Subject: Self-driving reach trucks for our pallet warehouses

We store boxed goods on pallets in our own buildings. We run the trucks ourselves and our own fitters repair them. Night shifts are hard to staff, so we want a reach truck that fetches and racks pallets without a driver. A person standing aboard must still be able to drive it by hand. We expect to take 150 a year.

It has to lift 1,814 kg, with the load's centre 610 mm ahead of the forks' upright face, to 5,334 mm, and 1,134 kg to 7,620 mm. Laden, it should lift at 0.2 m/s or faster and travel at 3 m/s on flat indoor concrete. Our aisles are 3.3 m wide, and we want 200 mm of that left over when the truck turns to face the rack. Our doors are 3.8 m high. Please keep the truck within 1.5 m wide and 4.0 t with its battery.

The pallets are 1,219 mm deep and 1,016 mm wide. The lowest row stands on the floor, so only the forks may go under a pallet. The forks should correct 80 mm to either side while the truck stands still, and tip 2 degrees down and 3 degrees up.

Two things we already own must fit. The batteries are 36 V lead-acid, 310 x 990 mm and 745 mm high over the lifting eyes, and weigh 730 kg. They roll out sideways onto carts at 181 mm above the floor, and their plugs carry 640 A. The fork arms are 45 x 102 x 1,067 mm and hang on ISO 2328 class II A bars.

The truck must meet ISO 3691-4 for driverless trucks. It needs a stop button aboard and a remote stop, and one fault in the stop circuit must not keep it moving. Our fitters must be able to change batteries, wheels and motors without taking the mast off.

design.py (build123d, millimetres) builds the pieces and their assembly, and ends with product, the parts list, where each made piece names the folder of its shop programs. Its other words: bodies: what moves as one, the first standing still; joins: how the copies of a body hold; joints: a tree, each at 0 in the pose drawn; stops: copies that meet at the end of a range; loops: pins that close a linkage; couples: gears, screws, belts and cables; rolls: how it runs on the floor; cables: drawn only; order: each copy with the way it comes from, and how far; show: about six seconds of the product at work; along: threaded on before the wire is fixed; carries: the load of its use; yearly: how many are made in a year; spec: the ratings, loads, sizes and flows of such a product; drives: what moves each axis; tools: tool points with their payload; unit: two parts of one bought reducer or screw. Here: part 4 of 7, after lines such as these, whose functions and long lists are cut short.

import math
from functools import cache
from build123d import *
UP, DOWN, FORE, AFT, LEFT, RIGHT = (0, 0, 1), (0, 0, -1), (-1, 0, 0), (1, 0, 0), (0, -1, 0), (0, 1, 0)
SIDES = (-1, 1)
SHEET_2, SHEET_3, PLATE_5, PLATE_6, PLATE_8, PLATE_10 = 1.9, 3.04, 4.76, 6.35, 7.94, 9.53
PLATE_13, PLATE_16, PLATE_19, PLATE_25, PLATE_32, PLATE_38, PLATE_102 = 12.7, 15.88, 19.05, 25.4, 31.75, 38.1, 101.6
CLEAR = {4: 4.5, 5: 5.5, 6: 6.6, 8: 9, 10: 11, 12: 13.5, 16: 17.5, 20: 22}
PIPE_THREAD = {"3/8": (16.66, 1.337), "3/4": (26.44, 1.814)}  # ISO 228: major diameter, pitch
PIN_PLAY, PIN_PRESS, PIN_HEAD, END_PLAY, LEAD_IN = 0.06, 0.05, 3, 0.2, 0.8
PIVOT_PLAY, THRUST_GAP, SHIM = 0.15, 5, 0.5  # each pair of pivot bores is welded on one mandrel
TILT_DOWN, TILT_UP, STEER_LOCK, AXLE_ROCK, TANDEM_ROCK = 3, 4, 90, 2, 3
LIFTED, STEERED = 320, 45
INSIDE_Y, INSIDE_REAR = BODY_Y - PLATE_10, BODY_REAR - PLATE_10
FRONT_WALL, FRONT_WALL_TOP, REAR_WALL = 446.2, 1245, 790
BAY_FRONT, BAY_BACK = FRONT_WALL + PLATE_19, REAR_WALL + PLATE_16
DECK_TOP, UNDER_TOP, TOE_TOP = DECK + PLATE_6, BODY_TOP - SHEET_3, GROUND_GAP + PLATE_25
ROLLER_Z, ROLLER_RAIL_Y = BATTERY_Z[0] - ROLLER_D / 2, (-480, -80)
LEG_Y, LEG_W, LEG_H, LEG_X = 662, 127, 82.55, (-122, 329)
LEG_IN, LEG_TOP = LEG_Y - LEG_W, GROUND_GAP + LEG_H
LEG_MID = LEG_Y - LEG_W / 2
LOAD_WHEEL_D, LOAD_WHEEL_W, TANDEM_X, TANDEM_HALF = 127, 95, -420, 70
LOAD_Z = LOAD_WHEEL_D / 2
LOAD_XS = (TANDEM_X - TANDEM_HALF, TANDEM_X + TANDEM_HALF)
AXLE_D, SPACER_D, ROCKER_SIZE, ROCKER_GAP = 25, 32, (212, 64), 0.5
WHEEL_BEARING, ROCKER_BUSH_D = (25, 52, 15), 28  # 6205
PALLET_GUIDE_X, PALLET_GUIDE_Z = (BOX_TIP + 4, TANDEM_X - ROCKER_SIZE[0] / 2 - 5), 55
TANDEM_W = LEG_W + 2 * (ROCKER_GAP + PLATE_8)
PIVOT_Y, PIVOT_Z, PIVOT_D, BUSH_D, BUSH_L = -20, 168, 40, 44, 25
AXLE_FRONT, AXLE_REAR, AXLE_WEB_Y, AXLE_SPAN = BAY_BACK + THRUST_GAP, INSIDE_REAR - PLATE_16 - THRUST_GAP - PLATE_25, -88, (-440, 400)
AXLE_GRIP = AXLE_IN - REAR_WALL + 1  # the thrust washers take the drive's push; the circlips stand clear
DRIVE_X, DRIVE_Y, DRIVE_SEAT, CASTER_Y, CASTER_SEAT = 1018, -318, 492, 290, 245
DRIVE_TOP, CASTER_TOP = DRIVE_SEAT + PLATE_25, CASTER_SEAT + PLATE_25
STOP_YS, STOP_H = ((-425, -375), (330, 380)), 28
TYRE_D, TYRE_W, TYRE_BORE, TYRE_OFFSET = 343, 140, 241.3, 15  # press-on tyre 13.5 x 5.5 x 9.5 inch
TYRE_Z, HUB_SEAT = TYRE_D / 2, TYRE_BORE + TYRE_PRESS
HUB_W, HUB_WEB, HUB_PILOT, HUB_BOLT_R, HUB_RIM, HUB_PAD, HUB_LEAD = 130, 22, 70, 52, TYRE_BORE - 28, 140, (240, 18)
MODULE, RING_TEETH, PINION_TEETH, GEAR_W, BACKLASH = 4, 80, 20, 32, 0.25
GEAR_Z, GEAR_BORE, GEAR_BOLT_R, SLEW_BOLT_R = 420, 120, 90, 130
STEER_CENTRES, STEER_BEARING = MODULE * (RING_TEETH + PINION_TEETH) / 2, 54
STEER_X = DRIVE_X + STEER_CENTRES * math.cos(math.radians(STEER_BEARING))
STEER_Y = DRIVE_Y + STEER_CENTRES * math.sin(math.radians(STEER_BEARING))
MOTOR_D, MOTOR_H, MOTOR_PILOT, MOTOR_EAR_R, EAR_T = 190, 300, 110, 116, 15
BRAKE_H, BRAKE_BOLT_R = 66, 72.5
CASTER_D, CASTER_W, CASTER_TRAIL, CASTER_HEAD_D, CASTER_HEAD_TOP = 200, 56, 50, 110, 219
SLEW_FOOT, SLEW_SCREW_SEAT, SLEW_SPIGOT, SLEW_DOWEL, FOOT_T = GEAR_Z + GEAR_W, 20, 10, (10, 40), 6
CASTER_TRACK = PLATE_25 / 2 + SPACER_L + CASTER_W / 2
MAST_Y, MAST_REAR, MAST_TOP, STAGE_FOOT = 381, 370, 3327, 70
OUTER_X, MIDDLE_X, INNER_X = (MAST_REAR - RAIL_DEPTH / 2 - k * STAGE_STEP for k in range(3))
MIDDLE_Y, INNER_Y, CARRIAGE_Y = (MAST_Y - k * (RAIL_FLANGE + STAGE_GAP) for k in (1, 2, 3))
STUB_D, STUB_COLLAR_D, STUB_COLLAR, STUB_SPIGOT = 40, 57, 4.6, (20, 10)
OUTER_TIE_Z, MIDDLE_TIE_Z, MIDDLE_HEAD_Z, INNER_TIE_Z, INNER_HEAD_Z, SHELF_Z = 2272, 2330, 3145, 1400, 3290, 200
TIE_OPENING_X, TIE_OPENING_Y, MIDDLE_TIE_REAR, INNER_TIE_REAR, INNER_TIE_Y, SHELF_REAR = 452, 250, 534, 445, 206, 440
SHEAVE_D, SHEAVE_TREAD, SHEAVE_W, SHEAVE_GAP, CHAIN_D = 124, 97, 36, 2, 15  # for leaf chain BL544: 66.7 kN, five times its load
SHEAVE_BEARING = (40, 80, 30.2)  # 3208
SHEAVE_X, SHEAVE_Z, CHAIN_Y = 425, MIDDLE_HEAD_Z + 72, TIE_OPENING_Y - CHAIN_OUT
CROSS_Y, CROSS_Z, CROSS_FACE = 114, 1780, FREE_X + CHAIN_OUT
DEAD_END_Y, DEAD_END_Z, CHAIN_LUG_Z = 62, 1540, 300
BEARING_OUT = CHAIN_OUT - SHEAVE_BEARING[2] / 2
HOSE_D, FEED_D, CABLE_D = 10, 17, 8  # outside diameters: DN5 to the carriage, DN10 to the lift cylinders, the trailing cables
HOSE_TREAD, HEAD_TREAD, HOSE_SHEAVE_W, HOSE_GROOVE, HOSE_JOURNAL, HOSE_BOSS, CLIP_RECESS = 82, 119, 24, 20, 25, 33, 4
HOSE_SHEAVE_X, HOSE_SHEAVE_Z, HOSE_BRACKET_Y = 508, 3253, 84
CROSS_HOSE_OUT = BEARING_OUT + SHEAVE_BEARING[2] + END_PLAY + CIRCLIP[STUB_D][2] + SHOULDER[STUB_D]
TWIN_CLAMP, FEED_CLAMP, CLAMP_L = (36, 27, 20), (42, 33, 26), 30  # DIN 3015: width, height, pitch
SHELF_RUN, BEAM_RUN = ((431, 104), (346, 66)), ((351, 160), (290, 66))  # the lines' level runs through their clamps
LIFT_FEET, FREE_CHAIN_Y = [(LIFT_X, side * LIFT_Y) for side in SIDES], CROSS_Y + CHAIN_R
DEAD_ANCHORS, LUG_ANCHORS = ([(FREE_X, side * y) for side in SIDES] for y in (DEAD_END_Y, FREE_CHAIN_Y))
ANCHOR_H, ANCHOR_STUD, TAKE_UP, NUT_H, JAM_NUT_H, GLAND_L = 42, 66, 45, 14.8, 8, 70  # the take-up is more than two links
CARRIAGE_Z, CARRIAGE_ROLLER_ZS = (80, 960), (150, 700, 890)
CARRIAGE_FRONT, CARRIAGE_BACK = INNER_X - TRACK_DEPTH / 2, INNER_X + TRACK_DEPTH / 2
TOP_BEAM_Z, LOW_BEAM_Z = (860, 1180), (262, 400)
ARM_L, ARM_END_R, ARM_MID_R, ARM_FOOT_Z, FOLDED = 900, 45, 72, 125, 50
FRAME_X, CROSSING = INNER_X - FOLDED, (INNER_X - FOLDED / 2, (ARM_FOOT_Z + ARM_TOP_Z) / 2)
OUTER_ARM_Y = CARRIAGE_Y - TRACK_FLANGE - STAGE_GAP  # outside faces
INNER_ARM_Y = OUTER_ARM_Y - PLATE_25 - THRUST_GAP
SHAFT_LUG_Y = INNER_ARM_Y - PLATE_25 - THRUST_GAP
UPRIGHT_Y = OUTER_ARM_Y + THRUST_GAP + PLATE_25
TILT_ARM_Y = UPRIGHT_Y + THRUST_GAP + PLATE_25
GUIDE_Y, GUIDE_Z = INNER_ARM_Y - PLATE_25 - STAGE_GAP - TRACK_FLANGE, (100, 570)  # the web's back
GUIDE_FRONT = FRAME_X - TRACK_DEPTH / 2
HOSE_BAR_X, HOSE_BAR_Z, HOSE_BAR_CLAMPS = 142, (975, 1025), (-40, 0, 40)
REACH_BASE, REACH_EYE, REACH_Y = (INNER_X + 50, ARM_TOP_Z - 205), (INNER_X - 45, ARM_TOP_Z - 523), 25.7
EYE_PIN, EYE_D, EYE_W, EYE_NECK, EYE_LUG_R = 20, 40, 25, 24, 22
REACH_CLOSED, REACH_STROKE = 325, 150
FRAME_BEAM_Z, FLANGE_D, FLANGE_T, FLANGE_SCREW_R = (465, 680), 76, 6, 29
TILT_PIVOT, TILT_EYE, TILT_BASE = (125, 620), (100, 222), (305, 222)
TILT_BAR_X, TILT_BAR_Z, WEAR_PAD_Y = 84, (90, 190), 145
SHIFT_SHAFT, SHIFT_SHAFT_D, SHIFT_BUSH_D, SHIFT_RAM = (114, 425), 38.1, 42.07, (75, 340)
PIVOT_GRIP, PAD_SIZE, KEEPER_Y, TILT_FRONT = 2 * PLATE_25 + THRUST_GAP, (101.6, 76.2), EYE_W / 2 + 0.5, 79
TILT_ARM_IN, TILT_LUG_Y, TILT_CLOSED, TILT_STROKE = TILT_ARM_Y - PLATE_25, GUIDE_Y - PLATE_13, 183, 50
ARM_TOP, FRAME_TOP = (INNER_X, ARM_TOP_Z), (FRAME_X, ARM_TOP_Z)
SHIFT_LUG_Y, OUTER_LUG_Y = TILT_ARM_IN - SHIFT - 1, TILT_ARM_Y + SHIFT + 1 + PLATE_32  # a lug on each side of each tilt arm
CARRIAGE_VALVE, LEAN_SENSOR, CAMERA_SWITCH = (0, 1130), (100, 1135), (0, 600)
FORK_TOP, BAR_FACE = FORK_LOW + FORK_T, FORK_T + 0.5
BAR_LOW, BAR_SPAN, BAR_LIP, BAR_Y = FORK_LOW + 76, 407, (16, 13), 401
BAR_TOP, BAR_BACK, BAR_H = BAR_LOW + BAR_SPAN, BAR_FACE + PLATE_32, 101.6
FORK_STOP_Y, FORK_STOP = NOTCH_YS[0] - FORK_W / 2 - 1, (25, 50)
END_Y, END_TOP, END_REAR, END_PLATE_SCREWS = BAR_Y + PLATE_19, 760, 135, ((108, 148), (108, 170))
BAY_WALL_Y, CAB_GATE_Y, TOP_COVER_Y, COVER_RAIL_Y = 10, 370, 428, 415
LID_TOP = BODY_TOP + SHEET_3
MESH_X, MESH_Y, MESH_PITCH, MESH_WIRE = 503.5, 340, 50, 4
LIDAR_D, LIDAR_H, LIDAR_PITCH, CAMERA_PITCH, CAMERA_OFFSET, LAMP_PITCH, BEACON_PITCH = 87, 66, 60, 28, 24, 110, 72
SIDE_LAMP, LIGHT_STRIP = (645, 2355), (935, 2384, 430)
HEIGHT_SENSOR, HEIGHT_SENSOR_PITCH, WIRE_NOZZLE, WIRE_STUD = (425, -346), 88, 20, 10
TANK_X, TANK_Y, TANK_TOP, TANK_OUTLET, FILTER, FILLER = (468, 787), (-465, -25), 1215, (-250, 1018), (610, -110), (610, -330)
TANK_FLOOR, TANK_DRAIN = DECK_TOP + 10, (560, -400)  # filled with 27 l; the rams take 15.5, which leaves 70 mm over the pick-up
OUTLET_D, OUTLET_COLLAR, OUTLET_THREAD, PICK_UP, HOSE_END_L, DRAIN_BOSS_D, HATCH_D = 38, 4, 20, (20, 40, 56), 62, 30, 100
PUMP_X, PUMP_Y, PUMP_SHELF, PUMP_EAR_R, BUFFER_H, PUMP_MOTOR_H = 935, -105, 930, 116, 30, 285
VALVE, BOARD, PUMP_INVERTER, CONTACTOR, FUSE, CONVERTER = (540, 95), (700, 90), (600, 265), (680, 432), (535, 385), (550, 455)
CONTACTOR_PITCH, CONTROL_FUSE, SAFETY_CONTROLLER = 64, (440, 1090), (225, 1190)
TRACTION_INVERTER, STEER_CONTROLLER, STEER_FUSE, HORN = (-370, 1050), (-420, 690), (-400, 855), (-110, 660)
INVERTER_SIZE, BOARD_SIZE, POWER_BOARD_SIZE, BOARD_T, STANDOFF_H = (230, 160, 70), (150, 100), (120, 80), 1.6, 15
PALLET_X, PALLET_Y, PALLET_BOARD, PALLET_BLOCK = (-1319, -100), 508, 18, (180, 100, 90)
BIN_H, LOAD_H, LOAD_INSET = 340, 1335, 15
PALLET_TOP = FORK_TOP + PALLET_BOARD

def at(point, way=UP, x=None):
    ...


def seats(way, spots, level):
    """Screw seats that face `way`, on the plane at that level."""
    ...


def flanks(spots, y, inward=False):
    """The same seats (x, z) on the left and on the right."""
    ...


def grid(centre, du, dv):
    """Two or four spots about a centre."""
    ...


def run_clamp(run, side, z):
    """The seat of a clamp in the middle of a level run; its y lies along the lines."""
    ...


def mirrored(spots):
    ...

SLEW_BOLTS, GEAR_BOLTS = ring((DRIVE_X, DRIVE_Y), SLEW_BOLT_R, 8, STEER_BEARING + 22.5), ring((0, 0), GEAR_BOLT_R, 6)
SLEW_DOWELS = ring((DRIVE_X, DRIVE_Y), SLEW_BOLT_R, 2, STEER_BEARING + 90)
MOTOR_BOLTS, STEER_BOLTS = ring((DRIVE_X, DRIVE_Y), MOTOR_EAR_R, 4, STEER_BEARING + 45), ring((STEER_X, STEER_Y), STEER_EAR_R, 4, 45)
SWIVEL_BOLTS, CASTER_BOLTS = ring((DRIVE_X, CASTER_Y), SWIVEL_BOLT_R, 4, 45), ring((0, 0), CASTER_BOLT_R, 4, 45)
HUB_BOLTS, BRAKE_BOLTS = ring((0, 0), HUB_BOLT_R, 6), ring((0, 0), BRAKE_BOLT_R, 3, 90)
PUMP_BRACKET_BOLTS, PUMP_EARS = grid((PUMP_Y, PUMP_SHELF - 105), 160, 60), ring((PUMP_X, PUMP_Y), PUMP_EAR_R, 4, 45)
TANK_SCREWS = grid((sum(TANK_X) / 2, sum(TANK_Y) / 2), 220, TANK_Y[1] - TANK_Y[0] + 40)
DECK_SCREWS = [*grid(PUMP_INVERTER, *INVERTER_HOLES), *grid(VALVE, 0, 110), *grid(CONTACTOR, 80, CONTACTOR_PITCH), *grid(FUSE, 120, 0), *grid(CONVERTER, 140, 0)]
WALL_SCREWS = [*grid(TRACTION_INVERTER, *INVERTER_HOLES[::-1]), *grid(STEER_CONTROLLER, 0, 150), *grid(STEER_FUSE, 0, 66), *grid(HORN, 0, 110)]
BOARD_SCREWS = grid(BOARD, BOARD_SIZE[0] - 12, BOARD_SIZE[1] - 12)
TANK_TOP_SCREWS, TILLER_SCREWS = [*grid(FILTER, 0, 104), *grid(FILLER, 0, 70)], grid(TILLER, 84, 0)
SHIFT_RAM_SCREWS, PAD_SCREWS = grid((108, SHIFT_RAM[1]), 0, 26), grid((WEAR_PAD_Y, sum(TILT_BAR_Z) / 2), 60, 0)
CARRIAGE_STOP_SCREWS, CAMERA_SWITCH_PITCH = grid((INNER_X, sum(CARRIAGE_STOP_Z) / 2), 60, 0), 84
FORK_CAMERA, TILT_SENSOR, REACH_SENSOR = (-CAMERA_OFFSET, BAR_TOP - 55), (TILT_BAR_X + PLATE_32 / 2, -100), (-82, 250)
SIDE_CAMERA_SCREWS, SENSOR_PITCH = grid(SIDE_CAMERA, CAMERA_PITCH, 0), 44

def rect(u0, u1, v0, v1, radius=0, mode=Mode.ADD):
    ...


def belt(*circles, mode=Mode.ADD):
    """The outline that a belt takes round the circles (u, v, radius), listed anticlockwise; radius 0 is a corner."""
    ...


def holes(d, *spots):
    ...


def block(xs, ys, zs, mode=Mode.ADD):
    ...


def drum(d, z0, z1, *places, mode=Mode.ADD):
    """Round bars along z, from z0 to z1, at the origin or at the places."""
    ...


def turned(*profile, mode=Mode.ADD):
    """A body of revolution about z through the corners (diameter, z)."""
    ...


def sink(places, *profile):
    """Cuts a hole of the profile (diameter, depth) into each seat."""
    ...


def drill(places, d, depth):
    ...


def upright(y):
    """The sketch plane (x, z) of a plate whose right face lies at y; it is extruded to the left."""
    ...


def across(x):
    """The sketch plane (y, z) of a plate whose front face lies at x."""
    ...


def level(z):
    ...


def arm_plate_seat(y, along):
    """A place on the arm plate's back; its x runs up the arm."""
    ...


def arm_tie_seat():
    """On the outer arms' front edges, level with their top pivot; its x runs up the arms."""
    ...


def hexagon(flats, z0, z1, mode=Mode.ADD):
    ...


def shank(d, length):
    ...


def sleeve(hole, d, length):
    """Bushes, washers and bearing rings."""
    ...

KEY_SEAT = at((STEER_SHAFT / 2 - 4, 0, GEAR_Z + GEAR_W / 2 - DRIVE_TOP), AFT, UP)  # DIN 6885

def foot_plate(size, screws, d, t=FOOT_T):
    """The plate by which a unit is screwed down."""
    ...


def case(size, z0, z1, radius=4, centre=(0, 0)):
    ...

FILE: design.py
def make_fan():
    with BuildPart() as fan:
        case((120, 120), 0, 25, 6)
        drum(115.6, 0, 21, mode=Mode.SUBTRACT)
        with BuildSketch(level(21)):
            Circle(57.8)
            Rectangle(120, 6, mode=Mode.SUBTRACT)
            Rectangle(6, 120, mode=Mode.SUBTRACT)
        extrude(amount=4, mode=Mode.SUBTRACT)
        drum(44, 2, 25)
        with Locations((0, 0, 11)), PolarLocations(37, 7):
            Box(36, 26, 1.5, rotation=(35, 0, 0))
        drum(4, 0, 25, *grid((0, 0), 105, 105), mode=Mode.SUBTRACT)
    return fan.part


LIDAR_BAND = (22, 46)


def make_lidar_body():
    low, high = LIDAR_BAND
    with BuildPart() as lidar:
        turned((0, 0), (LIDAR_D, 0), (LIDAR_D, low), (LIDAR_D - 14, low), (LIDAR_D - 14, high), (LIDAR_D, high), (LIDAR_D, LIDAR_H, 7), (0, LIDAR_H))
        drill(seats(DOWN, grid((0, 0), LIDAR_PITCH, 0), 0), 6, 14)
    return lidar.part


def make_lidar_window():
    return sleeve(LIDAR_D - 14, LIDAR_D - 4, LIDAR_BAND[1] - LIDAR_BAND[0])


def screw_pockets(pitch, height):
    sink(seats(UP, grid((0, 0), pitch, 0), height), (8, 0), (8, height - FOOT_T), (CLEAR[4], height - FOOT_T), (CLEAR[4], height))

def make_depth_camera():
    with BuildPart() as camera:
        case((96, 36), 0, 22, 9, (CAMERA_OFFSET, 0))
        sink(seats(UP, [(30, 0), (46, 0), (60, 0)], 22), (11, 0), (9, 2))
        screw_pockets(CAMERA_PITCH, 22)
    return camera.part


def make_colour_camera():
    with BuildPart() as camera:
        case((44, 36), 0, 34)
        with Locations(at((0, 0, 19), LEFT)):
            drum(24, 0, 34)
        screw_pockets(CAMERA_PITCH, 34)
    return camera.part


def small_sensor(size, pitch):
    with BuildPart() as sensor:
        case(size[:2], 0, size[2])
        screw_pockets(pitch, size[2])
    return sensor.part


def make_height_sensor():
    """A draw-wire encoder; the wire leaves by the nozzle under its foot."""
    with BuildPart() as sensor:
        foot_plate((HEIGHT_SENSOR_PITCH + 12, 44), grid((0, 0), HEIGHT_SENSOR_PITCH, 0), 4)
        with BuildSketch(upright(22)):
            belt((0, 42, 35), (-24, FOOT_T, 0), (24, FOOT_T, 0))
        extrude(amount=44)
        drum(10, -WIRE_NOZZLE, 0)
    return sensor.part


def make_wire_stud():
    with BuildPart() as stud:
        turned((0, WIRE_STUD), (4, WIRE_STUD), (4, 0), *shank(4, 8))
        hexagon(8, 0, 4)
    return stud.part


def make_camera_switch():
    return small_sensor((100, 60, 30), CAMERA_SWITCH_PITCH)


def make_inclinometer():
    return small_sensor((56, 28, 16), SENSOR_PITCH)


@cache
def grommet(hole, t):
    """Its groove takes a sheet of thickness t, whose face is z = 0."""
    with BuildPart() as part:
        half = [(hole, 0), (hole + 3, 0), (hole + 2, 2.5), (hole - 7, 2.5)]
        turned(*half, *[(d, -t - z) for d, z in reversed(half)])
    return part.part


def make_cover_plug():
    with BuildPart() as plug:
        turned((0, 2.5), (HATCH_D + 4, 2.5), (HATCH_D + 8, 0), (HATCH_D, 0), (HATCH_D, -SHEET_3), (HATCH_D + 3, -SHEET_3), (HATCH_D - 1, -SHEET_3 - 2.5), (HATCH_D - 6, -SHEET_3 - 2.5), (HATCH_D - 6, 0), (0, 0))
    return plug.part


def make_stop_receiver():
    return small_sensor((64, 36, 30), CAMERA_PITCH)


def make_side_lamp():
    with BuildPart() as lamp:
        with BuildSketch():
            SlotOverall(LAMP_PITCH + 22, 76)
        extrude(amount=42, taper=12)
        fillet(lamp.edges().group_by(Axis.Z)[-1], 14)
        screw_pockets(LAMP_PITCH, 42)
    return lamp.part


def make_light_strip():
    return small_sensor((LIGHT_STRIP[2], 18, 12), LIGHT_STRIP[2] - 16)


def make_beacon():
    with BuildPart() as beacon:
        foot_plate((BEACON_PITCH + 12, 20), grid((0, 0), BEACON_PITCH, 0), 4)
        turned((0, 0), (56, 0), (56, 40), (62, 44), (62, 98, 12), (0, 98))
    return beacon.part


def make_spot_lamp():
    """Hangs from its strap, toward -y."""
    with BuildPart() as lamp:
        with BuildSketch():
            rect(-22, 22, -60, 10, 5)
            holes(CLEAR[4], *grid((0, 0), CAMERA_PITCH, 0))
        extrude(amount=FOOT_T)
        with Locations(at((0, -62, 40), (1, -1, 0))):
            drum(76, -24, 30)
    return lamp.part


MESH_Z = (LID_TOP + 10, OUTER_TIE_Z - 10)


def make_mesh():
    columns, rows = int(2 * MESH_Y // MESH_PITCH), int((MESH_Z[1] - MESH_Z[0]) // MESH_PITCH)
    square = Wire.make_rect(MESH_PITCH - MESH_WIRE, MESH_PITCH - MESH_WIRE)  # square wires
    with BuildPart() as mesh:
        with BuildSketch(across(MESH_X - MESH_WIRE / 2).shift_origin((MESH_X - MESH_WIRE / 2, 0, sum(MESH_Z) / 2))):
            rim = Wire.make_rect(columns * MESH_PITCH + MESH_WIRE, rows * MESH_PITCH + MESH_WIRE)
            add(Face(rim, [square.moved(place) for place in GridLocations(MESH_PITCH, MESH_PITCH, columns, rows).local_locations]))
        extrude(amount=MESH_WIRE)
        top = (sum(MESH_Z) + rows * MESH_PITCH + MESH_WIRE) / 2
        with Locations((MESH_X, 1.5 * MESH_PITCH, top - MESH_PITCH)):  # the hoses cross to the mast's side here
            Box(MESH_WIRE, 2 * MESH_PITCH - MESH_WIRE, 2 * MESH_PITCH, mode=Mode.SUBTRACT)
    return mesh.part


# ---- The load ----


def make_pallet():
    (x0, x1), (length, width, height) = PALLET_X, PALLET_BLOCK
    top, low = FORK_TOP - PALLET_BOARD, FORK_TOP - PALLET_BOARD - height
    with BuildPart() as pallet:
        for y in (-PALLET_Y, -width / 2, PALLET_Y - width):
            for zs in ((top, FORK_TOP), (low - PALLET_BOARD, low)):
                block(PALLET_X, (y, y + width), zs)
            for x in (x0, (x0 + x1 - length) / 2, x1 - length):
                block((x, x + length), (y, y + width), (low, top))
        for k in range(7):
            x = x0 + k * (x1 - x0 - 140) / 6
            block((x, x + 140), (-PALLET_Y, PALLET_Y), (FORK_TOP, PALLET_TOP))
        for x in (x0, x1 - width):
            block((x, x + width), (-PALLET_Y, PALLET_Y), (low - PALLET_BOARD, low))
    return pallet.part


def load_box(z0, z1, radius):
    with BuildPart() as box:
        with BuildSketch(level(z0)):
            rect(PALLET_X[0] + LOAD_INSET, PALLET_X[1] - LOAD_INSET, LOAD_INSET - PALLET_Y, PALLET_Y - LOAD_INSET, radius)
        extrude(amount=z1 - z0)
    return box.part


def make_bin():
    return load_box(PALLET_TOP, PALLET_TOP + BIN_H, 40)


def make_carton():
    return load_box(PALLET_TOP + BIN_H, PALLET_TOP + LOAD_H, 15)


# ---- Catalogue units, to their data sheets ----

STANDOFF_M = 4  # both threads, major diameter
STANDOFF_PITCH = 0.7  # thread pitch
STANDOFF_L = 15  # length of the hexagon, the height that it gives
STANDOFF_STUD = 8  # stud length
STANDOFF_AF = 7  # width across flats
STANDOFF_DEPTH = 8  # female thread depth


def make_standoff():
    up, down = (Align.CENTER, Align.CENTER, Align.MIN), (Align.CENTER, Align.CENTER, Align.MAX)
    with BuildPart() as standoff:
        Cylinder(0.59 * STANDOFF_AF, STANDOFF_L, align=up)
        chamfer(standoff.edges().filter_by(GeomType.CIRCLE), 0.08 * STANDOFF_AF)  # turned ends, which cut the hexagon's corners
        with BuildSketch():
            RegularPolygon(STANDOFF_AF / 2, 6, major_radius=False, rotation=30)
        extrude(amount=STANDOFF_L, mode=Mode.INTERSECT)
        with Locations((0, 0, STANDOFF_L)):
            Cylinder(STANDOFF_M / 2, STANDOFF_DEPTH, align=down, mode=Mode.SUBTRACT)  # female thread, at its major diameter
        Cylinder(STANDOFF_M / 2 - 0.65 * STANDOFF_PITCH, 1.5 * STANDOFF_PITCH, align=down)  # undercut
        with Locations((0, 0, -1.5 * STANDOFF_PITCH)):
            Cylinder(STANDOFF_M / 2, STANDOFF_STUD - 1.5 * STANDOFF_PITCH, align=down)  # stud
        chamfer(standoff.edges().group_by(Axis.Z)[0], 0.6 * STANDOFF_PITCH)
    return standoff.part


KEY_B = 8  # width
KEY_H = 7  # height
KEY_L = 25  # length over the round ends
KEY_CHAMFER = 0.3  # chamfer of the long edges


def make_parallel_key():
    with BuildPart() as key:
        with BuildSketch():
            SlotOverall(KEY_L, KEY_B)
        extrude(amount=KEY_H)
        chamfer(key.faces().sort_by(Axis.Z)[0].edges() + key.faces().sort_by(Axis.Z)[-1].edges(), KEY_CHAMFER)
    return key.part


COTTER_D = 3.6  # diameter over both legs
COTTER_L = 25  # length from the eye's foot to the end of the short leg
COTTER_C = 7.1  # width of the eye
COTTER_B = 8  # height of the eye
COTTER_A = 4  # the long leg beyond the short one
COTTER_PIN = 16  # diameter of the pin or bolt that it goes through
COTTER_OPEN = 60  # angle by which each leg is bent


@cache
def make_split_pin():
    gap = 0.01 * COTTER_D  # half the play between the legs
    r = (COTTER_C - COTTER_D) / 2 + gap  # inside of the eye
    h = COTTER_B - COTTER_C / 2  # its centre
    r_foot = (h * h + gap * gap - r * r) / (2 * (r - gap))
    x, z = (r_foot + gap) * r / (r_foot + r), r_foot * h / (r_foot + r)
    with BuildPart() as pin:
        for side, length in ((1, COTTER_L + COTTER_A), (-1, COTTER_L)):
            with BuildSketch() as section:  # half-round wire, the flat inside
                Circle(COTTER_D / 2)
                with Locations((side * (gap - COTTER_D), 0)):
                    Rectangle(2 * COTTER_D, 2 * COTTER_D, mode=Mode.SUBTRACT)
            bend, turn = COTTER_D, math.radians(COTTER_OPEN)
            x_bent, z_bent = side * (gap + bend - bend * math.cos(turn)), -COTTER_PIN - bend * math.sin(turn)
            tail = length - COTTER_PIN - bend * turn
            with BuildLine(Plane.XZ) as leg:
                Line((side * gap, 0), (side * gap, -COTTER_PIN))
                TangentArc((side * gap, -COTTER_PIN), (x_bent, z_bent), tangent=(0, -1))
                Line((x_bent, z_bent), (x_bent + side * tail * math.sin(turn), z_bent - tail * math.cos(turn)))
            sweep(section.sketch, path=leg.line)
        with BuildLine(Plane.XZ) as eye_line:
            foot = TangentArc((-gap, 0), (-x, z), tangent=(0, 1))
            loop = TangentArc((-x, z), (x, z), tangent=foot % 1)
            TangentArc((x, z), (gap, 0), tangent=loop % 1)
        sweep(section.sketch, path=eye_line.line)
    return pin.part


DRAIN_L = 12  # length under the collar
DRAIN_COLLAR = 22  # collar diameter
DRAIN_C = 3  # collar thickness
DRAIN_S = 8  # hexagon socket across flats
DRAIN_SOCKET = 7.5  # socket depth


def make_drain_plug():
    d, pitch = PIPE_THREAD["3/8"]
    with BuildPart() as plug:
        turned((0, DRAIN_C), (DRAIN_COLLAR - 1, DRAIN_C), (DRAIN_COLLAR, DRAIN_C - 0.5), (DRAIN_COLLAR, 0), (d - 1.6 * pitch, 0), (d - 1.6 * pitch, -1.5 * pitch), (d, -1.5 * pitch), *shank(d, DRAIN_L))
        hexagon(DRAIN_S, DRAIN_C - DRAIN_SOCKET, DRAIN_C, Mode.SUBTRACT)
    return plug.part


STOP_D = 22  # threaded body in the hole
STOP_COLLAR = 29.5  # collar diameter
STOP_COLLAR_H = 11  # collar height
STOP_HEAD = 40  # mushroom head diameter
STOP_HEAD_H = 19  # head height
STOP_RISE = 39  # head's top above the panel, without a key
STOP_TRAVEL = 5  # travel to the latch
STOP_KEY_D = 0  # lock barrel in the head, 0 for twist release
STOP_PANEL = 2  # panel thickness that it is drawn for
STOP_MAX_PANEL = 5  # thickest panel
STOP_NUT = 29  # fixing ring diameter
STOP_NUT_H = 6  # fixing ring height
STOP_DEEP = 47  # depth behind the panel's front, without solder tabs
STOP_BLOCK_W = 10  # width of one contact block
STOP_BLOCK_L = 38  # length of the contact blocks
STOP_BLOCKS = 2  # contact blocks side by side
STOP_SCREW = 5.5  # head of a terminal screw, turned from behind (0: solder tabs)
STOP_TERM_W = 0  # solder tab's width (0: screw terminals)
STOP_TERM_T = 0  # solder tab's thickness
STOP_TERM_L = 0  # solder tab's length


def make_stop_body():
    with BuildPart() as body:
        Cylinder(STOP_COLLAR / 2, STOP_COLLAR_H, align=(Align.CENTER, Align.CENTER, Align.MIN))
        fillet(body.edges().group_by(Axis.Z)[-1], 1.2)
        Cylinder(STOP_D / 2, STOP_MAX_PANEL + STOP_NUT_H + 2, rotation=(180, 0, 0), align=(Align.CENTER, Align.CENTER, Align.MIN))
        with Locations((0, 0, STOP_COLLAR_H)):
            Cylinder(0.41 * STOP_D + 0.15, 2 * STOP_TRAVEL + 2, mode=Mode.SUBTRACT)  # the head's stem slides here
    return body.part


def make_stop_head():
    with BuildPart() as head:
        with Locations((0, 0, STOP_RISE - STOP_HEAD_H / 2)):
            Cylinder(STOP_HEAD / 2, STOP_HEAD_H)
        fillet(head.edges().group_by(Axis.Z)[-1], 0.5 * STOP_HEAD_H)
        fillet(head.edges().group_by(Axis.Z)[0], 1.5)
        with Locations((0, 0, STOP_COLLAR_H - 0.8)):
            Cylinder(0.41 * STOP_D, STOP_RISE - STOP_COLLAR_H - 2, align=(Align.CENTER, Align.CENTER, Align.MIN))
        if STOP_KEY_D:
            with Locations((0, 0, STOP_RISE - 1)):
                Cylinder(STOP_KEY_D / 2, 5, align=(Align.CENTER, Align.CENTER, Align.MIN))
            with Locations((0, 0, STOP_RISE + 4)):
                Box(2, 0.55 * STOP_KEY_D, 6, mode=Mode.SUBTRACT)  # keyway
        else:
            with BuildSketch(Plane.XY.offset(STOP_RISE)):  # arrows that show the way to turn
                for a in (0, 120, 240):
                    SlotArc(CenterArc((0, 0), 0.19 * STOP_HEAD, a, 60), 0.035 * STOP_HEAD)
                    with Locations(Location((0.19 * STOP_HEAD * math.cos(math.radians(a)), 0.19 * STOP_HEAD * math.sin(math.radians(a)), 0), (0, 0, a + 30))):
                        RegularPolygon(0.07 * STOP_HEAD, 3)
            extrude(amount=-0.7, mode=Mode.SUBTRACT)
    return head.part


def make_stop_nut():
    with BuildPart() as nut:
        with Locations((0, 0, -STOP_PANEL - STOP_NUT_H / 2)):
            Cylinder(STOP_NUT / 2, STOP_NUT_H)
            with PolarLocations(STOP_NUT / 2, 12):
                Cylinder(0.05 * STOP_NUT, STOP_NUT_H, mode=Mode.SUBTRACT)
            Cylinder(STOP_D / 2, STOP_NUT_H, mode=Mode.SUBTRACT)
    return nut.part


def make_stop_contacts():
    top = -STOP_MAX_PANEL - STOP_NUT_H - 2
    with BuildPart() as contacts:
        with Locations((0, 0, top - 3)):
            Box(STOP_COLLAR, STOP_COLLAR, 6)  # coupling on the body's end
        fillet(contacts.edges().filter_by(Axis.Z), 2)
        with Locations((0, 0, (top - 6 - STOP_DEEP) / 2)):
            with GridLocations(STOP_BLOCK_W, 0, STOP_BLOCKS, 1):
                Box(STOP_BLOCK_W - 0.3, STOP_BLOCK_L, STOP_DEEP + top - 6)
        if STOP_SCREW:
            with GridLocations(STOP_BLOCK_W, STOP_BLOCK_L, STOP_BLOCKS, 2):
                with Locations((0, 0, 8 - STOP_DEEP)):
                    Box(4.5, 12, 4.5, mode=Mode.SUBTRACT)  # the wire goes in at the block's end
            with GridLocations(STOP_BLOCK_W, STOP_BLOCK_L - 10, STOP_BLOCKS, 2):
                with Locations((0, 0, -STOP_DEEP)):
                    Cylinder(STOP_SCREW / 2 + 0.5, 6, mode=Mode.SUBTRACT)
                with Locations((0, 0, 2.2 - STOP_DEEP)):
                    Cylinder(STOP_SCREW / 2, 2.4)  # terminal screw, sunk
                with Locations((0, 0, 1 - STOP_DEEP)):
                    Box(STOP_SCREW, 1, 1.6, mode=Mode.SUBTRACT)
        else:
            with Locations((0, 0, -STOP_DEEP - STOP_TERM_L / 2)):
                with GridLocations(STOP_BLOCK_W, STOP_BLOCK_L - 1.6 * STOP_TERM_W, STOP_BLOCKS, 2):
                    Box(STOP_TERM_W, STOP_TERM_T, STOP_TERM_L)
    return contacts.part


# ---- Where each copy stands, what it moves with, and the order of assembly ----

PLACES, BODIES, JOINS = {}, {"chassis": []}, []
HERE, RAISED = Location(), Pos(0, 0, LIFTED)


def beside(y, t):
    """A plate whose left copy has its outside at -y, and its twin."""
    return [HERE, Pos(0, 2 * y - t, 0)]


def spun(x, y=0):
    return [HERE, Pos(2 * x, 2 * y, 0) * Rot(0, 0, 180)]


def flipped(z):
    return [HERE, Pos(0, 0, 2 * z) * Rot(180, 0, 0)]


def lifted(places, z):
    return [place * Pos(0, 0, z) for place in places]


def under(places, z=0):
    """The seats on the far side of what is z thick."""
    return [place * Pos(0, 0, -z) * Rot(180, 0, 0) for place in places]


def spread(places, du, dv=0, z=FOOT_T):
    return [place * Pos(u, v, z) for place in places for u, v in grid((0, 0), du, dv)]


def axis_of(place):
    return tuple(round(v, 5) + 0 for v in Plane(place).z_dir)


class Bench:
    """An assembly that is built up step by step. Its copies move with `body` unless another is named, and stand on `base`."""

    def __init__(self, name, body, base=HERE):
        self.name, self.body, self.base, self.steps = name, body, base, []

    def enter(self, name, places, body=None, to=(), how="weld"):
        first = len(PLACES.setdefault(name, []))
        PLACES[name] += [self.base * place for place in places]
        copies = [f"{name}-{first + k + 1}" for k in range(len(places))]
        for k, copy in enumerate(copies):
            BODIES.setdefault(body[k * len(body) // len(copies)] if isinstance(body, list) else body or self.body, []).append(copy)
        for mates in to:
            count = max(len(mates), len(copies))
            JOINS.extend([copies[k * len(copies) // count], mates[k * len(mates) // count], how] for k in range(count))
        return copies

    def step(self, copies, way, travel):
        self.steps.append({"put": copies, "path": way} if isinstance(way, list) else {"put": copies, "from": way, "travel": travel})

    def put(self, name, places=(HERE,), way=UP, travel=150, **words):
        """Of a pair that comes from the side, the second half comes from the other side."""
        copies, half = self.enter(name, places, **words), len(places) // 2
        if way in (LEFT, RIGHT) and half:
            self.step(copies[:half], way, travel)
            self.step(copies[half:], (0, -way[1], 0), travel)
        else:
            self.step(copies, way, travel)
        return copies

    def fit(self, name, places, travel=60, via=(), **words):
        """Each copy comes along its own axis, after the moves `via` (given outward) where it is hemmed in."""
        copies, ways = self.enter(name, places, **words), [axis_of(self.base * place) for place in places]
        for way in dict.fromkeys(ways):
            self.step([copy for copy, own in zip(copies, ways) if own == way], [tuple(travel * v for v in way), *via] if via else way, travel)
        return copies

    def screw(self, name, places, **words):
        return self.fit(name, places, int(name.split("x")[-1]) + 5, **words)

    def screw_plastic(self, places):
        self.fit("Washer", places, 10)
        self.screw("Button screw M6x12", lifted(places, 1.6))

    def unit(self, parts, way=UP, travel=150):
        """The parts (name, place, body) of one bought unit."""
        copies = [self.enter(name, [place], body)[0] for name, place, body in parts]
        self.step(copies, way, travel)
        return [[copy] for copy in copies]

    def take(self, bench, way=UP, travel=150):
        self.steps.append({"group": bench.name, "steps": bench.steps})
        self.step(["@" + bench.name], way, travel)

    def clip(self, size, places, pins, **words):
        """Circlips on journals that end at the places."""
        self.fit(f"Circlip {size}", lifted(places, END_PLAY), 12, to=[pins], how="snap", **words)

    def pin(self, name, size, grip, places, seat, via=(), **words):
        self.clip(size, under(places, grip), self.fit(name, places, grip + 8, via, to=[seat], how="press", **words), **words)

    def bush(self, places, bores, **words):
        """Each place lies on the face of a 25 mm plate, and looks out of it."""
        self.fit("Pivot bush", lifted(places, -(PLATE_25 + BUSH_L) / 2), 30, to=[bores], how="press", **words)

    def rollers(self, name, places, plates, **words):
        stubs = self.fit("Roller stub", places, 20, to=[plates], **words)
        self.fit(name, lifted(places, STUB_COLLAR), 36, to=[stubs], how="press", **words)

    def pivots(self, pivot, y, inward, **words):
        """A thrust washer between the two plates, and a flanged pin through them, on each side."""
        places = [at((pivot[0], side * y, pivot[1]), (0, -side if inward else side, 0), UP) for side in SIDES]
        self.put("Thrust washer", lifted(places, -PLATE_25 - (THRUST_GAP + PLATE_5) / 2), UP, 100, **words)
        self.fit("Flanged pin", places, PIVOT_GRIP + 4, **words)
        self.screw("Bolt M6x20", spread(places, 2 * FLANGE_SCREW_R, z=FLANGE_T), **words)

    def anchors(self, spots, top, t=PLATE_25, take_up=False):
        """Each hangs by a nut, a jam nut and a split pin under a plate; an adjuster stands out of it, locked by another jam nut."""
        places = seats(UP, spots, top)
        if take_up:
            for place in places:
                adjuster = Bench(f"adjuster {len(PLACES.get('Chain adjuster', [])) + 1}", self.body, self.base)
                adjuster.put("Chain adjuster", lifted([place], TAKE_UP))
                adjuster.put("Jam nut", [place], DOWN, ANCHOR_STUD + 10)
                self.take(adjuster, UP, ANCHOR_STUD + 5)
        else:
            self.fit("Chain anchor", places, ANCHOR_STUD + 5)
        self.fit("Anchor nut", under(places, t), 45)
        self.fit("Jam nut", under(places, t + NUT_H), 30)
        self.fit("Split pin", [place * at((8, 0.16, 6 - ANCHOR_STUD), AFT, RIGHT) for place in places], 30)

    def dowels(self, places, stubs, plates, screw, grip):
        """Each place lies on a stub's foot, and looks out through its plate."""
        self.fit("Stub dowel", places, grip + 12, to=[stubs, plates], how="press")
        self.screw(screw, lifted(places, grip))

    def clamps(self, places, *sizes):
        for place, d in zip(places, sizes):
            self.mount(f"Twin clamp {d}", [place], 0, screw="Bolt M6x40", z=TWIN_CLAMP[1])

    def mount(self, name, places, du, dv=0, screw="Cap screw M4x12", z=FOOT_T, via=()):
        self.fit(name, places, 50, via)
        self.fit(screw, spread(places, du, dv, z), 45, via) if via else self.screw(screw, spread(places, du, dv, z))

    def lidar(self, place, grip, screw):
        self.unit([("Lidar body", place, None), ("Lidar window", place * Pos(0, 0, LIDAR_BAND[0]), None)], axis_of(place), 60)
        self.screw(screw, spread(under([place], grip), LIDAR_PITCH, z=0))

    def wheel(self, body, name, centre, width, way, travel):
        """A wheel on two ball bearings, whose inner rings stay with the axle."""
        bench = Bench(body, body, self.base)
        wheel = bench.put(name, [at(centre, RIGHT)])
        for side in SIDES:
            place = at(centre, (0, side, 0)) * Pos(0, 0, width / 2 - WHEEL_BEARING[2])
            outer, inner = bench.unit([("Wheel bearing outer", place, None), ("Wheel bearing inner", place, self.body)], (0, side, 0), 20)
            JOINS.append([*outer, *wheel, "press"])
        self.take(bench, way, travel)


def build_chassis():
    frame = Bench("chassis weldment", "chassis")
    toe = frame.put("Toe plate")
    front = frame.put("Front wall", way=AFT, to=[toe])
    floor, deck = (frame.put(name, way=AFT, to=[front]) for name in ("Battery floor", "Deck"))
    rails = frame.put("Cover rail", beside(COVER_RAIL_Y, 0), AFT, to=[front])
    frame.put("Roller rail", [Pos(x, y, 0) for y in (0, -sum(ROLLER_RAIL_Y)) for x in (0, REAR_WALL - BAY_FRONT - PLATE_13)], to=[floor])
    rear = frame.put("Rear wall", way=AFT, to=[floor, deck, rails])
    skirt = frame.put("Skirt", way=AFT, travel=900, to=[toe, front, rear])
    frame.fit("Pivot boss", [at((REAR_WALL, PIVOT_Y, PIVOT_Z), FORE)], via=[(0, 0, 100), (0, -600, 0)], to=[rear])
    frame.put("Pivot lug", way=FORE, to=[skirt])
    frame.put("Axle stop", AXLE_STOPS, AFT, to=[rear])
    frame.put("Cab floor", to=[skirt, rear])
    frame.put("Post foot", to=[skirt])
    cheeks = frame.put("Mast cheek", beside(MAST_Y + 1 + PLATE_19, PLATE_19), to=[toe, front])
    blocks = frame.put("Torque block", beside(LEG_IN, LEG_IN - MAST_Y - 1 - PLATE_19), to=[toe, cheeks])
    legs = frame.put("Outrigger", beside(LEG_Y, LEG_W), LEFT, to=[toe, blocks])
    frame.put("Gusset", beside(LEG_IN + PLATE_38, PLATE_38), to=[legs, blocks])
    heels = frame.put("Box heel", beside(LEG_MID, 0), FORE, to=[legs])
    sides = frame.put("Box side", [leg * Pos(0, y, 0) for leg in beside(LEG_MID, 0) for y in (0, LEG_W - PLATE_13)], FORE, 200, to=[legs, heels])
    frame.put("Box nose", beside(LEG_MID, 0), FORE, to=[sides])
    frame.put("Pallet guide", flipped(PALLET_GUIDE_Z + PLATE_38 / 2), FORE, to=[sides[1:3]])
    frame.fit("Rocker pivot", [at((TANDEM_X, leg * LEG_MID + side * (LEG_W / 2 - PLATE_13), LOAD_Z), (0, -side, 0)) for leg in SIDES for side in SIDES], 30, to=[sides], how="press")
    return frame


def stop_place(ys, top):
    """The stop's outer corner meets the axle's front plate when that has rocked."""
    out, rock = max(abs(y - PIVOT_Y) for y in ys), math.radians(AXLE_ROCK)
    return Pos(BAY_BACK, ys[0], PIVOT_Z + (top - PIVOT_Z + out * math.sin(rock)) / math.cos(rock))


AXLE_STOPS = [stop_place(ys, top) for ys, top in zip(STOP_YS, (DRIVE_TOP, CASTER_TOP))]
DRIVE_UNIT, CASTER_UNIT = Pos(DRIVE_X, DRIVE_Y, 0) * Rot(0, 0, STEERED), Pos(DRIVE_X, CASTER_Y, 0)
HANDS = (("left", -1), ("right", 1))


def fit_load_wheels(truck):
    for hand, leg in HANDS:
        tandem, y = Bench(hand, f"{hand} tandem"), leg * LEG_MID
        for end, x in zip(("front", "rear"), LOAD_XS):
            tandem.wheel(f"{hand} {end} wheel", "Load wheel", (x, y, LOAD_Z), LOAD_WHEEL_W, [(TANDEM_X - x, 0, 0), (0, 0, 150)] if x < TANDEM_X else UP, 150)
        tandem.fit("Wheel spacer", [at((x, y + side * LOAD_WHEEL_W / 2, LOAD_Z), (0, side, 0)) for side in SIDES for x in LOAD_XS])
        rockers = []
        for flank, side in HANDS:
            rocker, place = Bench(f"{hand} tandem's {flank} rocker", tandem.body), at((TANDEM_X, y + side * (LEG_W / 2 + ROCKER_GAP), LOAD_Z), (0, side, 0), AFT)
            rockers += rocker.put("Rocker", [place])
            rocker.fit("Rocker bush", [place], 15, to=[rockers[-1:]], how="press")
            tandem.take(rocker, (0, side, 0), 60)
        tandem.pin("Load axle", AXLE_D, TANDEM_W, seats((0, leg, 0), [(x, LOAD_Z) for x in LOAD_XS], y + leg * TANDEM_W / 2), [rockers[leg > 0]])
        truck.steps += tandem.steps


def build_drive_unit():
    drive, wheel = Bench("drive unit", "drive unit", DRIVE_UNIT), Bench("drive wheel", "drive wheel", DRIVE_UNIT)
    drive.unit([("Gearbox housing", HERE, None), ("Gearbox input", HERE, "traction rotor"), ("Gearbox layshaft", HERE, "layshaft"), ("Gearbox output", HERE, "drive wheel")])
    drive.put("Ring gear", [Pos(0, 0, GEAR_Z)])
    drive.unit([("Slewing ring inner", HERE, None), ("Slewing ring outer", Rot(0, 0, -STEERED), "rear axle")])
    drive.screw("Cap screw M10x70", seats(UP, GEAR_BOLTS, SLEW_FOOT + SLEW_SCREW_SEAT))
    face = at((0, TYRE_OFFSET, TYRE_Z), LEFT, AFT)
    hub = wheel.put("Wheel hub", [face])
    wheel.fit("Drive tyre", [face * Pos(0, 0, TYRE_OFFSET)], 150, to=[hub], how="press")
    drive.take(wheel, axis_of(DRIVE_UNIT * face))
    drive.screw("Bolt M12x40", [face * Pos(*spot, HUB_WEB) for spot in HUB_BOLTS], body="drive wheel")
    return drive


def build_caster():
    caster, z = Bench("caster", "caster", CASTER_UNIT), CASTER_D / 2
    stem = caster.put("Caster stem", way=DOWN, to=[caster.put("Caster head")])
    caster.unit([("Swivel ring inner", HERE, None), ("Swivel ring outer", HERE, "rear axle")])
    caster.screw("Cap screw M10x25", seats(UP, CASTER_BOLTS, CASTER_HEAD_TOP + 10))
    axle = caster.fit("Caster axle", [at((CASTER_TRAIL, 0, z), RIGHT)], 110, to=[stem], how="press")
    caster.fit("Wheel spacer", flanks([(CASTER_TRAIL, z)], PLATE_25 / 2), 80)
    for hand, side in HANDS:
        caster.wheel(f"{hand} caster wheel", "Caster wheel", (CASTER_TRAIL, side * CASTER_TRACK, z), CASTER_W, (0, side, 0), 80)
    caster.clip(AXLE_D, flanks([(CASTER_TRAIL, z)], CASTER_TRACK + CASTER_W / 2), axle)
    return caster


def build_rear_axle():
    axle = Bench("rear axle", "rear axle")
    front = axle.put("Axle front")
    web = axle.put("Axle web", way=AFT, to=[front])
    rear = axle.put("Axle rear", way=AFT, to=[web])
    axle.put("Caster plate", way=RIGHT, travel=500, to=[front, web, rear])
    axle.put("Drive plate", to=[front, web, rear])
    axle.bush([at((AXLE_FRONT, PIVOT_Y, PIVOT_Z), FORE), at((AXLE_REAR + PLATE_25, PIVOT_Y, PIVOT_Z), AFT)], front + rear)
    seat, motor = Pos(STEER_X, STEER_Y, DRIVE_TOP), Pos(DRIVE_X, DRIVE_Y, DRIVE_TOP) * Rot(0, 0, STEER_BEARING)
    shaft = seat * Rot(0, 0, STEER_BEARING + 180 + 180 / PINION_TEETH)
    axle.unit([("Steering motor", seat, None), ("Steering shaft", shaft, "steering rotor")])
    axle.screw("Cap screw M8x30", seats(UP, STEER_BOLTS, DRIVE_TOP + EAR_T))
    axle.fit("Parallel key", [shaft * KEY_SEAT], 30, body="steering rotor")
    end = lifted([shaft], GEAR_Z - DRIVE_TOP)
    axle.put("Steering pinion", end, DOWN, body="steering rotor")
    axle.fit("Large washer", under(end), body="steering rotor")
    axle.screw("Bolt M10x20", under(end, 2.5), body="steering rotor")
    axle.take(build_drive_unit(), DOWN, 200)
    axle.fit("Dowel pin", seats(UP, SLEW_DOWELS, DRIVE_TOP - SLEW_DOWEL[1]), 45, to=[["Drive plate-1"], ["Slewing ring outer-1"]], how="press")
    axle.screw("Bolt M10x40", seats(UP, SLEW_BOLTS, DRIVE_TOP))
    axle.unit([("Traction stator", motor, None), ("Traction rotor", motor, "traction rotor")])
    axle.screw("Bolt M10x35", seats(UP, MOTOR_BOLTS, DRIVE_TOP + EAR_T))
    brake = motor * Pos(0, 0, MOTOR_H)
    axle.unit([("Brake body", brake, None), ("Brake disc", brake, "traction rotor")])
    JOINS.extend([["Brake disc-1", "Traction rotor-1", "press"], ["Gearbox input-1", "Traction rotor-1", "press"]])  # both slide on the rotor's splines
    axle.screw("Cap screw M8x80", [brake * Pos(*spot, BRAKE_H) for spot in BRAKE_BOLTS])
    axle.take(build_caster(), DOWN)
    axle.screw("Bolt M10x40", seats(UP, SWIVEL_BOLTS, CASTER_TOP))
    return axle


OUTLET_SEAT, DRAIN_SEAT = at((TANK_X[1] - 4, *TANK_OUTLET), AFT, DOWN), at((*TANK_DRAIN, TANK_FLOOR), DOWN)


def build_tank():
    tank = Bench("tank", "chassis")
    trough = tank.put("Tank trough")
    ends = tank.put("Tank end", spun(sum(TANK_X) / 2, sum(TANK_Y) / 2), LEFT, to=[trough])
    tank.put("Tank baffle", travel=200, to=[trough])
    tank.fit("Tank outlet", [OUTLET_SEAT], 70, to=[trough])
    tank.fit("Drain boss", [DRAIN_SEAT], 20, to=[trough])
    tank.put("Tank top", to=[trough, ends])
    return tank


def on_deck(spot, turn=0):
    return Pos(*spot, DECK_TOP) * Rot(0, 0, turn)


def on_wall(spot):
    return at((BAY_BACK, *spot), AFT, UP)


PUMP_UNIT, PUMP_INVERTER_SEAT = Pos(PUMP_X, PUMP_Y, PUMP_SHELF + BUFFER_H), on_deck(PUMP_INVERTER, 180)
CONTROL_FUSE_SEAT, SAFETY_SEAT = at((BAY_FRONT, *CONTROL_FUSE), AFT, RIGHT), at((REAR_WALL, *SAFETY_CONTROLLER), FORE, RIGHT)


def fit_board(bench, name, spot, screws, z):
    bench.fit("Standoff", seats(UP, screws, z), 20)
    bench.put(name, [Pos(*spot, z + STANDOFF_H)], travel=60)
    bench.screw("Cap screw M4x8", seats(UP, screws, z + STANDOFF_H + BOARD_T))


def fit_tank_and_controls(truck):
    truck.take(build_tank(), LEFT, 550)
    truck.screw("Bolt M6x10", seats(UP, TANK_SCREWS, DECK_TOP + SHEET_3))
    truck.fit("Drain plug", lifted([DRAIN_SEAT], 9), 25)
    truck.fit("Hose end", lifted([OUTLET_SEAT], OUTLET_COLLAR), 40)
    for name, spot in (("Return filter", FILTER), ("Filler cap", FILLER)):
        truck.put(name, [Pos(*spot, TANK_TOP + PLATE_6) * Rot(0, 0, 90)], travel=260)
    truck.screw("Cap screw M6x12", seats(UP, TANK_TOP_SCREWS, TANK_TOP + PLATE_6 + FOOT_T))
    for name, place in (("Lift valve", on_deck(VALVE, 90)), ("Inverter", PUMP_INVERTER_SEAT), ("Contactor", on_deck(CONTACTOR)), ("Fuse holder", on_deck(FUSE)), ("Converter", on_deck(CONVERTER)),
                        ("Inverter", on_wall(TRACTION_INVERTER)), ("Steering controller", on_wall(STEER_CONTROLLER)), ("Steering fuse", on_wall(STEER_FUSE)), ("Horn", on_wall(HORN))):
        truck.fit(name, [place])
    truck.screw("Cap screw M6x12", seats(UP, DECK_SCREWS, DECK_TOP + FOOT_T) + seats(AFT, WALL_SCREWS, BAY_BACK + FOOT_T))
    fit_board(truck, "Interface board", BOARD, BOARD_SCREWS, DECK_TOP)
    truck.mount("Control fuse", [CONTROL_FUSE_SEAT], 66, screw="Cap screw M6x12", via=[(0, 150, 0)])
    truck.mount("Safety controller", [SAFETY_SEAT], 150, screw="Cap screw M6x12")


def fit_motors(truck):
    truck.take(build_rear_axle(), DOWN, 900)
    truck.put("Thrust washer", [at((x + (THRUST_GAP - PLATE_5) / 2, PIVOT_Y, PIVOT_Z), AFT) for x in (BAY_BACK, AXLE_REAR + PLATE_25)], DOWN, 170)
    truck.pin("Axle pin", PIVOT_D, AXLE_GRIP, [at((REAR_WALL, PIVOT_Y, PIVOT_Z), FORE)], ["Pivot boss-1"], [(0, 0, 100), (0, -600, 0)])
    truck.pin("Axle pin", PIVOT_D, AXLE_GRIP, [at((INSIDE_REAR, PIVOT_Y, PIVOT_Z), AFT)], ["Pivot lug-1"])
    truck.put("Pump bracket", travel=500)
    truck.screw("Bolt M10x25", seats(AFT, PUMP_BRACKET_BOLTS, BAY_BACK + PLATE_10), via=[(0, 300, 0), (600, 0, 0)])
    truck.fit("Rubber buffer", seats(UP, PUMP_EARS, PUMP_SHELF))
    truck.unit([("Pump motor", PUMP_UNIT, None), ("Gear pump", PUMP_UNIT, None)], UP, 500)
    truck.screw("Bolt M8x20", seats(UP, PUMP_EARS, PUMP_SHELF + BUFFER_H + 13))


def cylinder_place(base, eye, y=0):
    return at((base[0], y, base[1]), (eye[0] - base[0], 0, eye[1] - base[1]), (eye[1] - base[1], 0, base[0] - eye[0]))


def eye_cylinder(bench, kind, name, base, eye, y, closed, way, travel=300):
    place = cylinder_place(base, eye, y)
    bench.unit([(f"{kind} barrel", place, f"{name} barrel"), (f"{kind} rod", place * Pos(0, 0, math.dist(base, eye) - closed), f"{name} rod")], way, travel)

def build_pantograph():
    arms = Bench("pantograph", "inner arms", RAISED)
    plate = arms.put("Arm plate", [arm_plate_seat(0, 0)])
    lug = arms.put("Rod lug", way=FORE, to=[plate])
    arms.fit("Cylinder pin", seats(LEFT, [REACH_EYE], 0), to=[lug], how="press")
    inner = arms.put("Inner arm", beside(INNER_ARM_Y, PLATE_25), LEFT, to=[plate])
    arms.rollers("Arm roller", flanks([(FRAME_X, ARM_FOOT_Z)], INNER_ARM_Y - PLATE_25, True), inner)
    arms.bush(flanks([ARM_TOP, CROSSING], INNER_ARM_Y), inner)
    arms.mount("Inclinometer", [arm_plate_seat(*REACH_SENSOR)], SENSOR_PITCH)
    outer = Bench("outer arms", "outer arms", RAISED)
    pair = outer.put("Outer arm", beside(OUTER_ARM_Y, PLATE_25), AFT, to=[outer.put("Arm tie", [arm_tie_seat()])])
    outer.rollers("Arm roller", flanks([(INNER_X, ARM_FOOT_Z)], OUTER_ARM_Y), pair)
    outer.bush(flanks([FRAME_TOP], OUTER_ARM_Y), pair)
    arms.take(outer, FORE, 250)
    arms.put("Thrust washer", flanks([CROSSING], INNER_ARM_Y + (THRUST_GAP - PLATE_5) / 2), AFT, 120)
    heads = flanks([CROSSING], OUTER_ARM_Y)
    pins = arms.fit("Crossing pin", heads, PIVOT_GRIP + 10, to=[pair], how="press", body=outer.body)
    arms.fit("Shim ring", under(heads, PIVOT_GRIP), 12, body=outer.body)
    arms.clip(PIVOT_D, under(heads, PIVOT_GRIP + SHIM), pins, body=outer.body)
    return arms


def build_tilt_frame():
    frame = Bench("tilt frame", "tilt frame", RAISED)
    bar = frame.put("Tilt bar")
    arms = frame.put("Tilt arm", beside(TILT_ARM_Y, PLATE_25), LEFT, to=[bar])
    frame.put("Keeper", beside(KEEPER_Y + PLATE_19, PLATE_19), to=[bar])
    frame.fit("Shift bush", lifted(flanks([SHIFT_SHAFT], TILT_ARM_Y), -PLATE_25), 30, to=[arms], how="press")
    frame.put("Wear pad", [Pos(0, -2 * WEAR_PAD_Y, 0), HERE], FORE)
    frame.screw("Flat screw M6x16", seats(FORE, mirrored(PAD_SCREWS), TILT_BAR_X - PLATE_6))
    frame.mount("Inclinometer", [at((*TILT_SENSOR, TILT_BAR_Z[1]), UP, RIGHT)], SENSOR_PITCH)
    frame.unit([("Shift barrel", HERE, None), ("Shift rod", at((SHIFT_RAM[0], 0, SHIFT_RAM[1]), RIGHT), "fork carriage")], FORE)
    frame.put("Barrel shim", beside(TILT_ARM_IN, SHEET_2), AFT, 80)
    frame.screw("Cap screw M8x40", flanks(SHIFT_RAM_SCREWS, TILT_ARM_Y))
    return frame


def build_fork_carriage():
    bars = Bench("fork carriage", "fork carriage", RAISED)
    both = bars.put("Fork bar", flipped((BAR_LOW + BAR_TOP) / 2), FORE, to=[bars.put("Left end plate")])
    bars.put("Right end plate", way=RIGHT, to=[both])
    bars.put("Shift lug", [Pos(0, SHIFT_LUG_Y - y, 0) * place for y in (SHIFT_LUG_Y, OUTER_LUG_Y) for place in beside(y, PLATE_32)], AFT, to=[both[:1]])
    bars.put("Fork stop", beside(FORK_STOP_Y, PLATE_19), FORE, to=[both[:1]])
    bars.screw("Button screw M6x10", flanks(END_PLATE_SCREWS, END_Y))
    bars.mount("Depth camera", [at((BAR_FACE, *FORK_CAMERA), FORE, RIGHT)], CAMERA_PITCH)
    return bars


def build_front_end():
    frame = Bench("front end", "fork frame", RAISED)
    beam = frame.put("Frame beam")
    uprights = frame.put("Frame upright", beside(UPRIGHT_Y, PLATE_25), LEFT, to=[beam])
    guides = frame.put("Frame guide", spun(FRAME_X), AFT, to=[beam])
    frame.put("Guide tie", way=DOWN, to=[guides])
    lugs = frame.put("Tilt lug", beside(GUIDE_Y, PLATE_13), AFT, to=[guides])
    frame.put("Hose bar", way=FORE, to=[uprights])
    frame.bush(flanks([TILT_PIVOT], UPRIGHT_Y), uprights)
    frame.clamps([at((HOSE_BAR_X, y, sum(HOSE_BAR_Z) / 2), FORE, RIGHT) for y in HOSE_BAR_CLAMPS], *[CABLE_D] * 3)
    frame.mount("Camera switch", [at((GUIDE_FRONT - PLATE_38, *CAMERA_SWITCH), FORE, RIGHT)], CAMERA_SWITCH_PITCH)
    frame.take(build_tilt_frame(), FORE)
    frame.pivots(TILT_PIVOT, TILT_ARM_Y, False, body="tilt frame")
    eye_cylinder(frame, "Tilt", "tilt", TILT_BASE, TILT_EYE, 0, TILT_CLOSED, AFT)
    frame.pin("Tilt base pin", EYE_PIN, 2 * GUIDE_Y, seats(LEFT, [TILT_BASE], -GUIDE_Y), lugs[:1])
    frame.pin("Tilt rod pin", EYE_PIN, 2 * (KEEPER_Y + PLATE_19), seats(LEFT, [TILT_EYE], -KEEPER_Y - PLATE_19), ["Keeper-1"], body="tilt frame")
    frame.take(build_fork_carriage(), [(0, 0, -16), (-200, 0, 0)])
    frame.fit("Shift shaft", seats(RIGHT, [SHIFT_SHAFT], 0), 800, body="fork carriage")
    frame.screw("Flat screw M12x40", seats(LEFT, [SHIFT_SHAFT], -END_Y), body="fork carriage")
    return frame


def build_carriage():
    carriage = Bench("carriage", "carriage", RAISED)
    top = carriage.put("Top beam")
    sides = carriage.put("Carriage side", spun(INNER_X), FORE, to=[top])
    low = carriage.put("Low beam", way=AFT, to=[sides])
    carriage.put("Chain lug", beside(FREE_CHAIN_Y, 0), AFT, to=[low])
    carriage.put("Pivot ear", beside(SHAFT_LUG_Y, PLATE_25), FORE, to=[top])
    lug = carriage.put("Cylinder lug", way=FORE, to=[top])
    carriage.fit("Cylinder pin", seats(LEFT, [REACH_BASE], 0), to=[lug], how="press")
    carriage.rollers("Mast roller", flanks([(INNER_X, z) for z in CARRIAGE_ROLLER_ZS], CARRIAGE_Y), sides)
    carriage.anchors(LUG_ANCHORS, CHAIN_LUG_Z + PLATE_32, PLATE_32)
    carriage.clamps([run_clamp(BEAM_RUN, side, LOW_BEAM_Z[1]) for side in SIDES], CABLE_D, HOSE_D)
    carriage.mount("Carriage valve", [at((CARRIAGE_BACK, *CARRIAGE_VALVE), FORE, RIGHT)], 130, screw="Bolt M8x20")
    carriage.take(build_pantograph(), [(0, 0, -90), (-300, 0, 0)])
    carriage.pivots(ARM_TOP, SHAFT_LUG_Y - PLATE_25, True)
    carriage.mount("Inclinometer", [at((CARRIAGE_BACK, *LEAN_SENSOR), FORE, UP)], SENSOR_PITCH)  # reach and tilt are read against this one
    for hand, side in HANDS:
        eye_cylinder(carriage, "Reach", f"{hand} reach", REACH_BASE, REACH_EYE, side * REACH_Y, REACH_CLOSED, [(0, 30 * side, 0), (250, 0, 0)])
    carriage.clip(EYE_PIN, flanks([REACH_BASE], REACH_Y + EYE_W / 2), ["Cylinder pin-1"])
    carriage.clip(EYE_PIN, flanks([REACH_EYE], REACH_Y + EYE_W / 2), ["Cylinder pin-2"], body="inner arms")
    carriage.take(build_front_end(), [(0, 0, 65), (-400, 0, 0)])
    carriage.pivots(FRAME_TOP, UPRIGHT_Y, False, body="fork frame")
    return carriage


def fit_chain_sheave(bench, body, place, stub):
    """The place is the foot of its stub."""
    sheave = Bench(body, body, bench.base)
    wheel = sheave.put("Chain sheave", [place * Pos(0, 0, SHEAVE_GAP)])
    sheave.fit("Sheave bearing", [place * Pos(0, 0, BEARING_OUT)], to=[wheel], how="press")
    bench.take(sheave, axis_of(place), 70)
    bench.clip(STUB_D, [place * Pos(0, 0, BEARING_OUT + SHEAVE_BEARING[2])], stub)


CROSS_STUBS = seats(FORE, grid((0, CROSS_Z), 2 * CROSS_Y, 0), CROSS_FACE)
CHAIN_STUBS, HOSE_STUBS = flanks([(SHEAVE_X, SHEAVE_Z)], TIE_OPENING_Y, True), flanks([(HOSE_SHEAVE_X, HOSE_SHEAVE_Z)], HOSE_BRACKET_Y - PLATE_13 / 2)
HALF_RAISED, HEAD_SHEAVES = Pos(0, 0, LIFTED / 2), ("cable sheave", "hose sheave", "feed sheave")


def build_crosshead():
    head = Bench("crosshead", "crosshead", HALF_RAISED)
    plate = head.put("Crosshead plate")
    head.put("Crosshead cap", way=FORE, to=[plate])
    stubs = head.fit("Crosshead stub", CROSS_STUBS, to=[plate])
    for (hand, _), place, pin in zip(HANDS, CROSS_STUBS, stubs):
        fit_chain_sheave(head, f"{hand} free sheave", place, [pin])
    head.fit("Hose sheave", lifted(CROSS_STUBS, CROSS_HOSE_OUT), 30, body=[f"{hand} free hose sheave" for hand, _ in HANDS])
    head.clip(HOSE_JOURNAL, lifted(CROSS_STUBS, CROSS_HOSE_OUT + HOSE_SHEAVE_W - CLIP_RECESS), stubs)
    return head
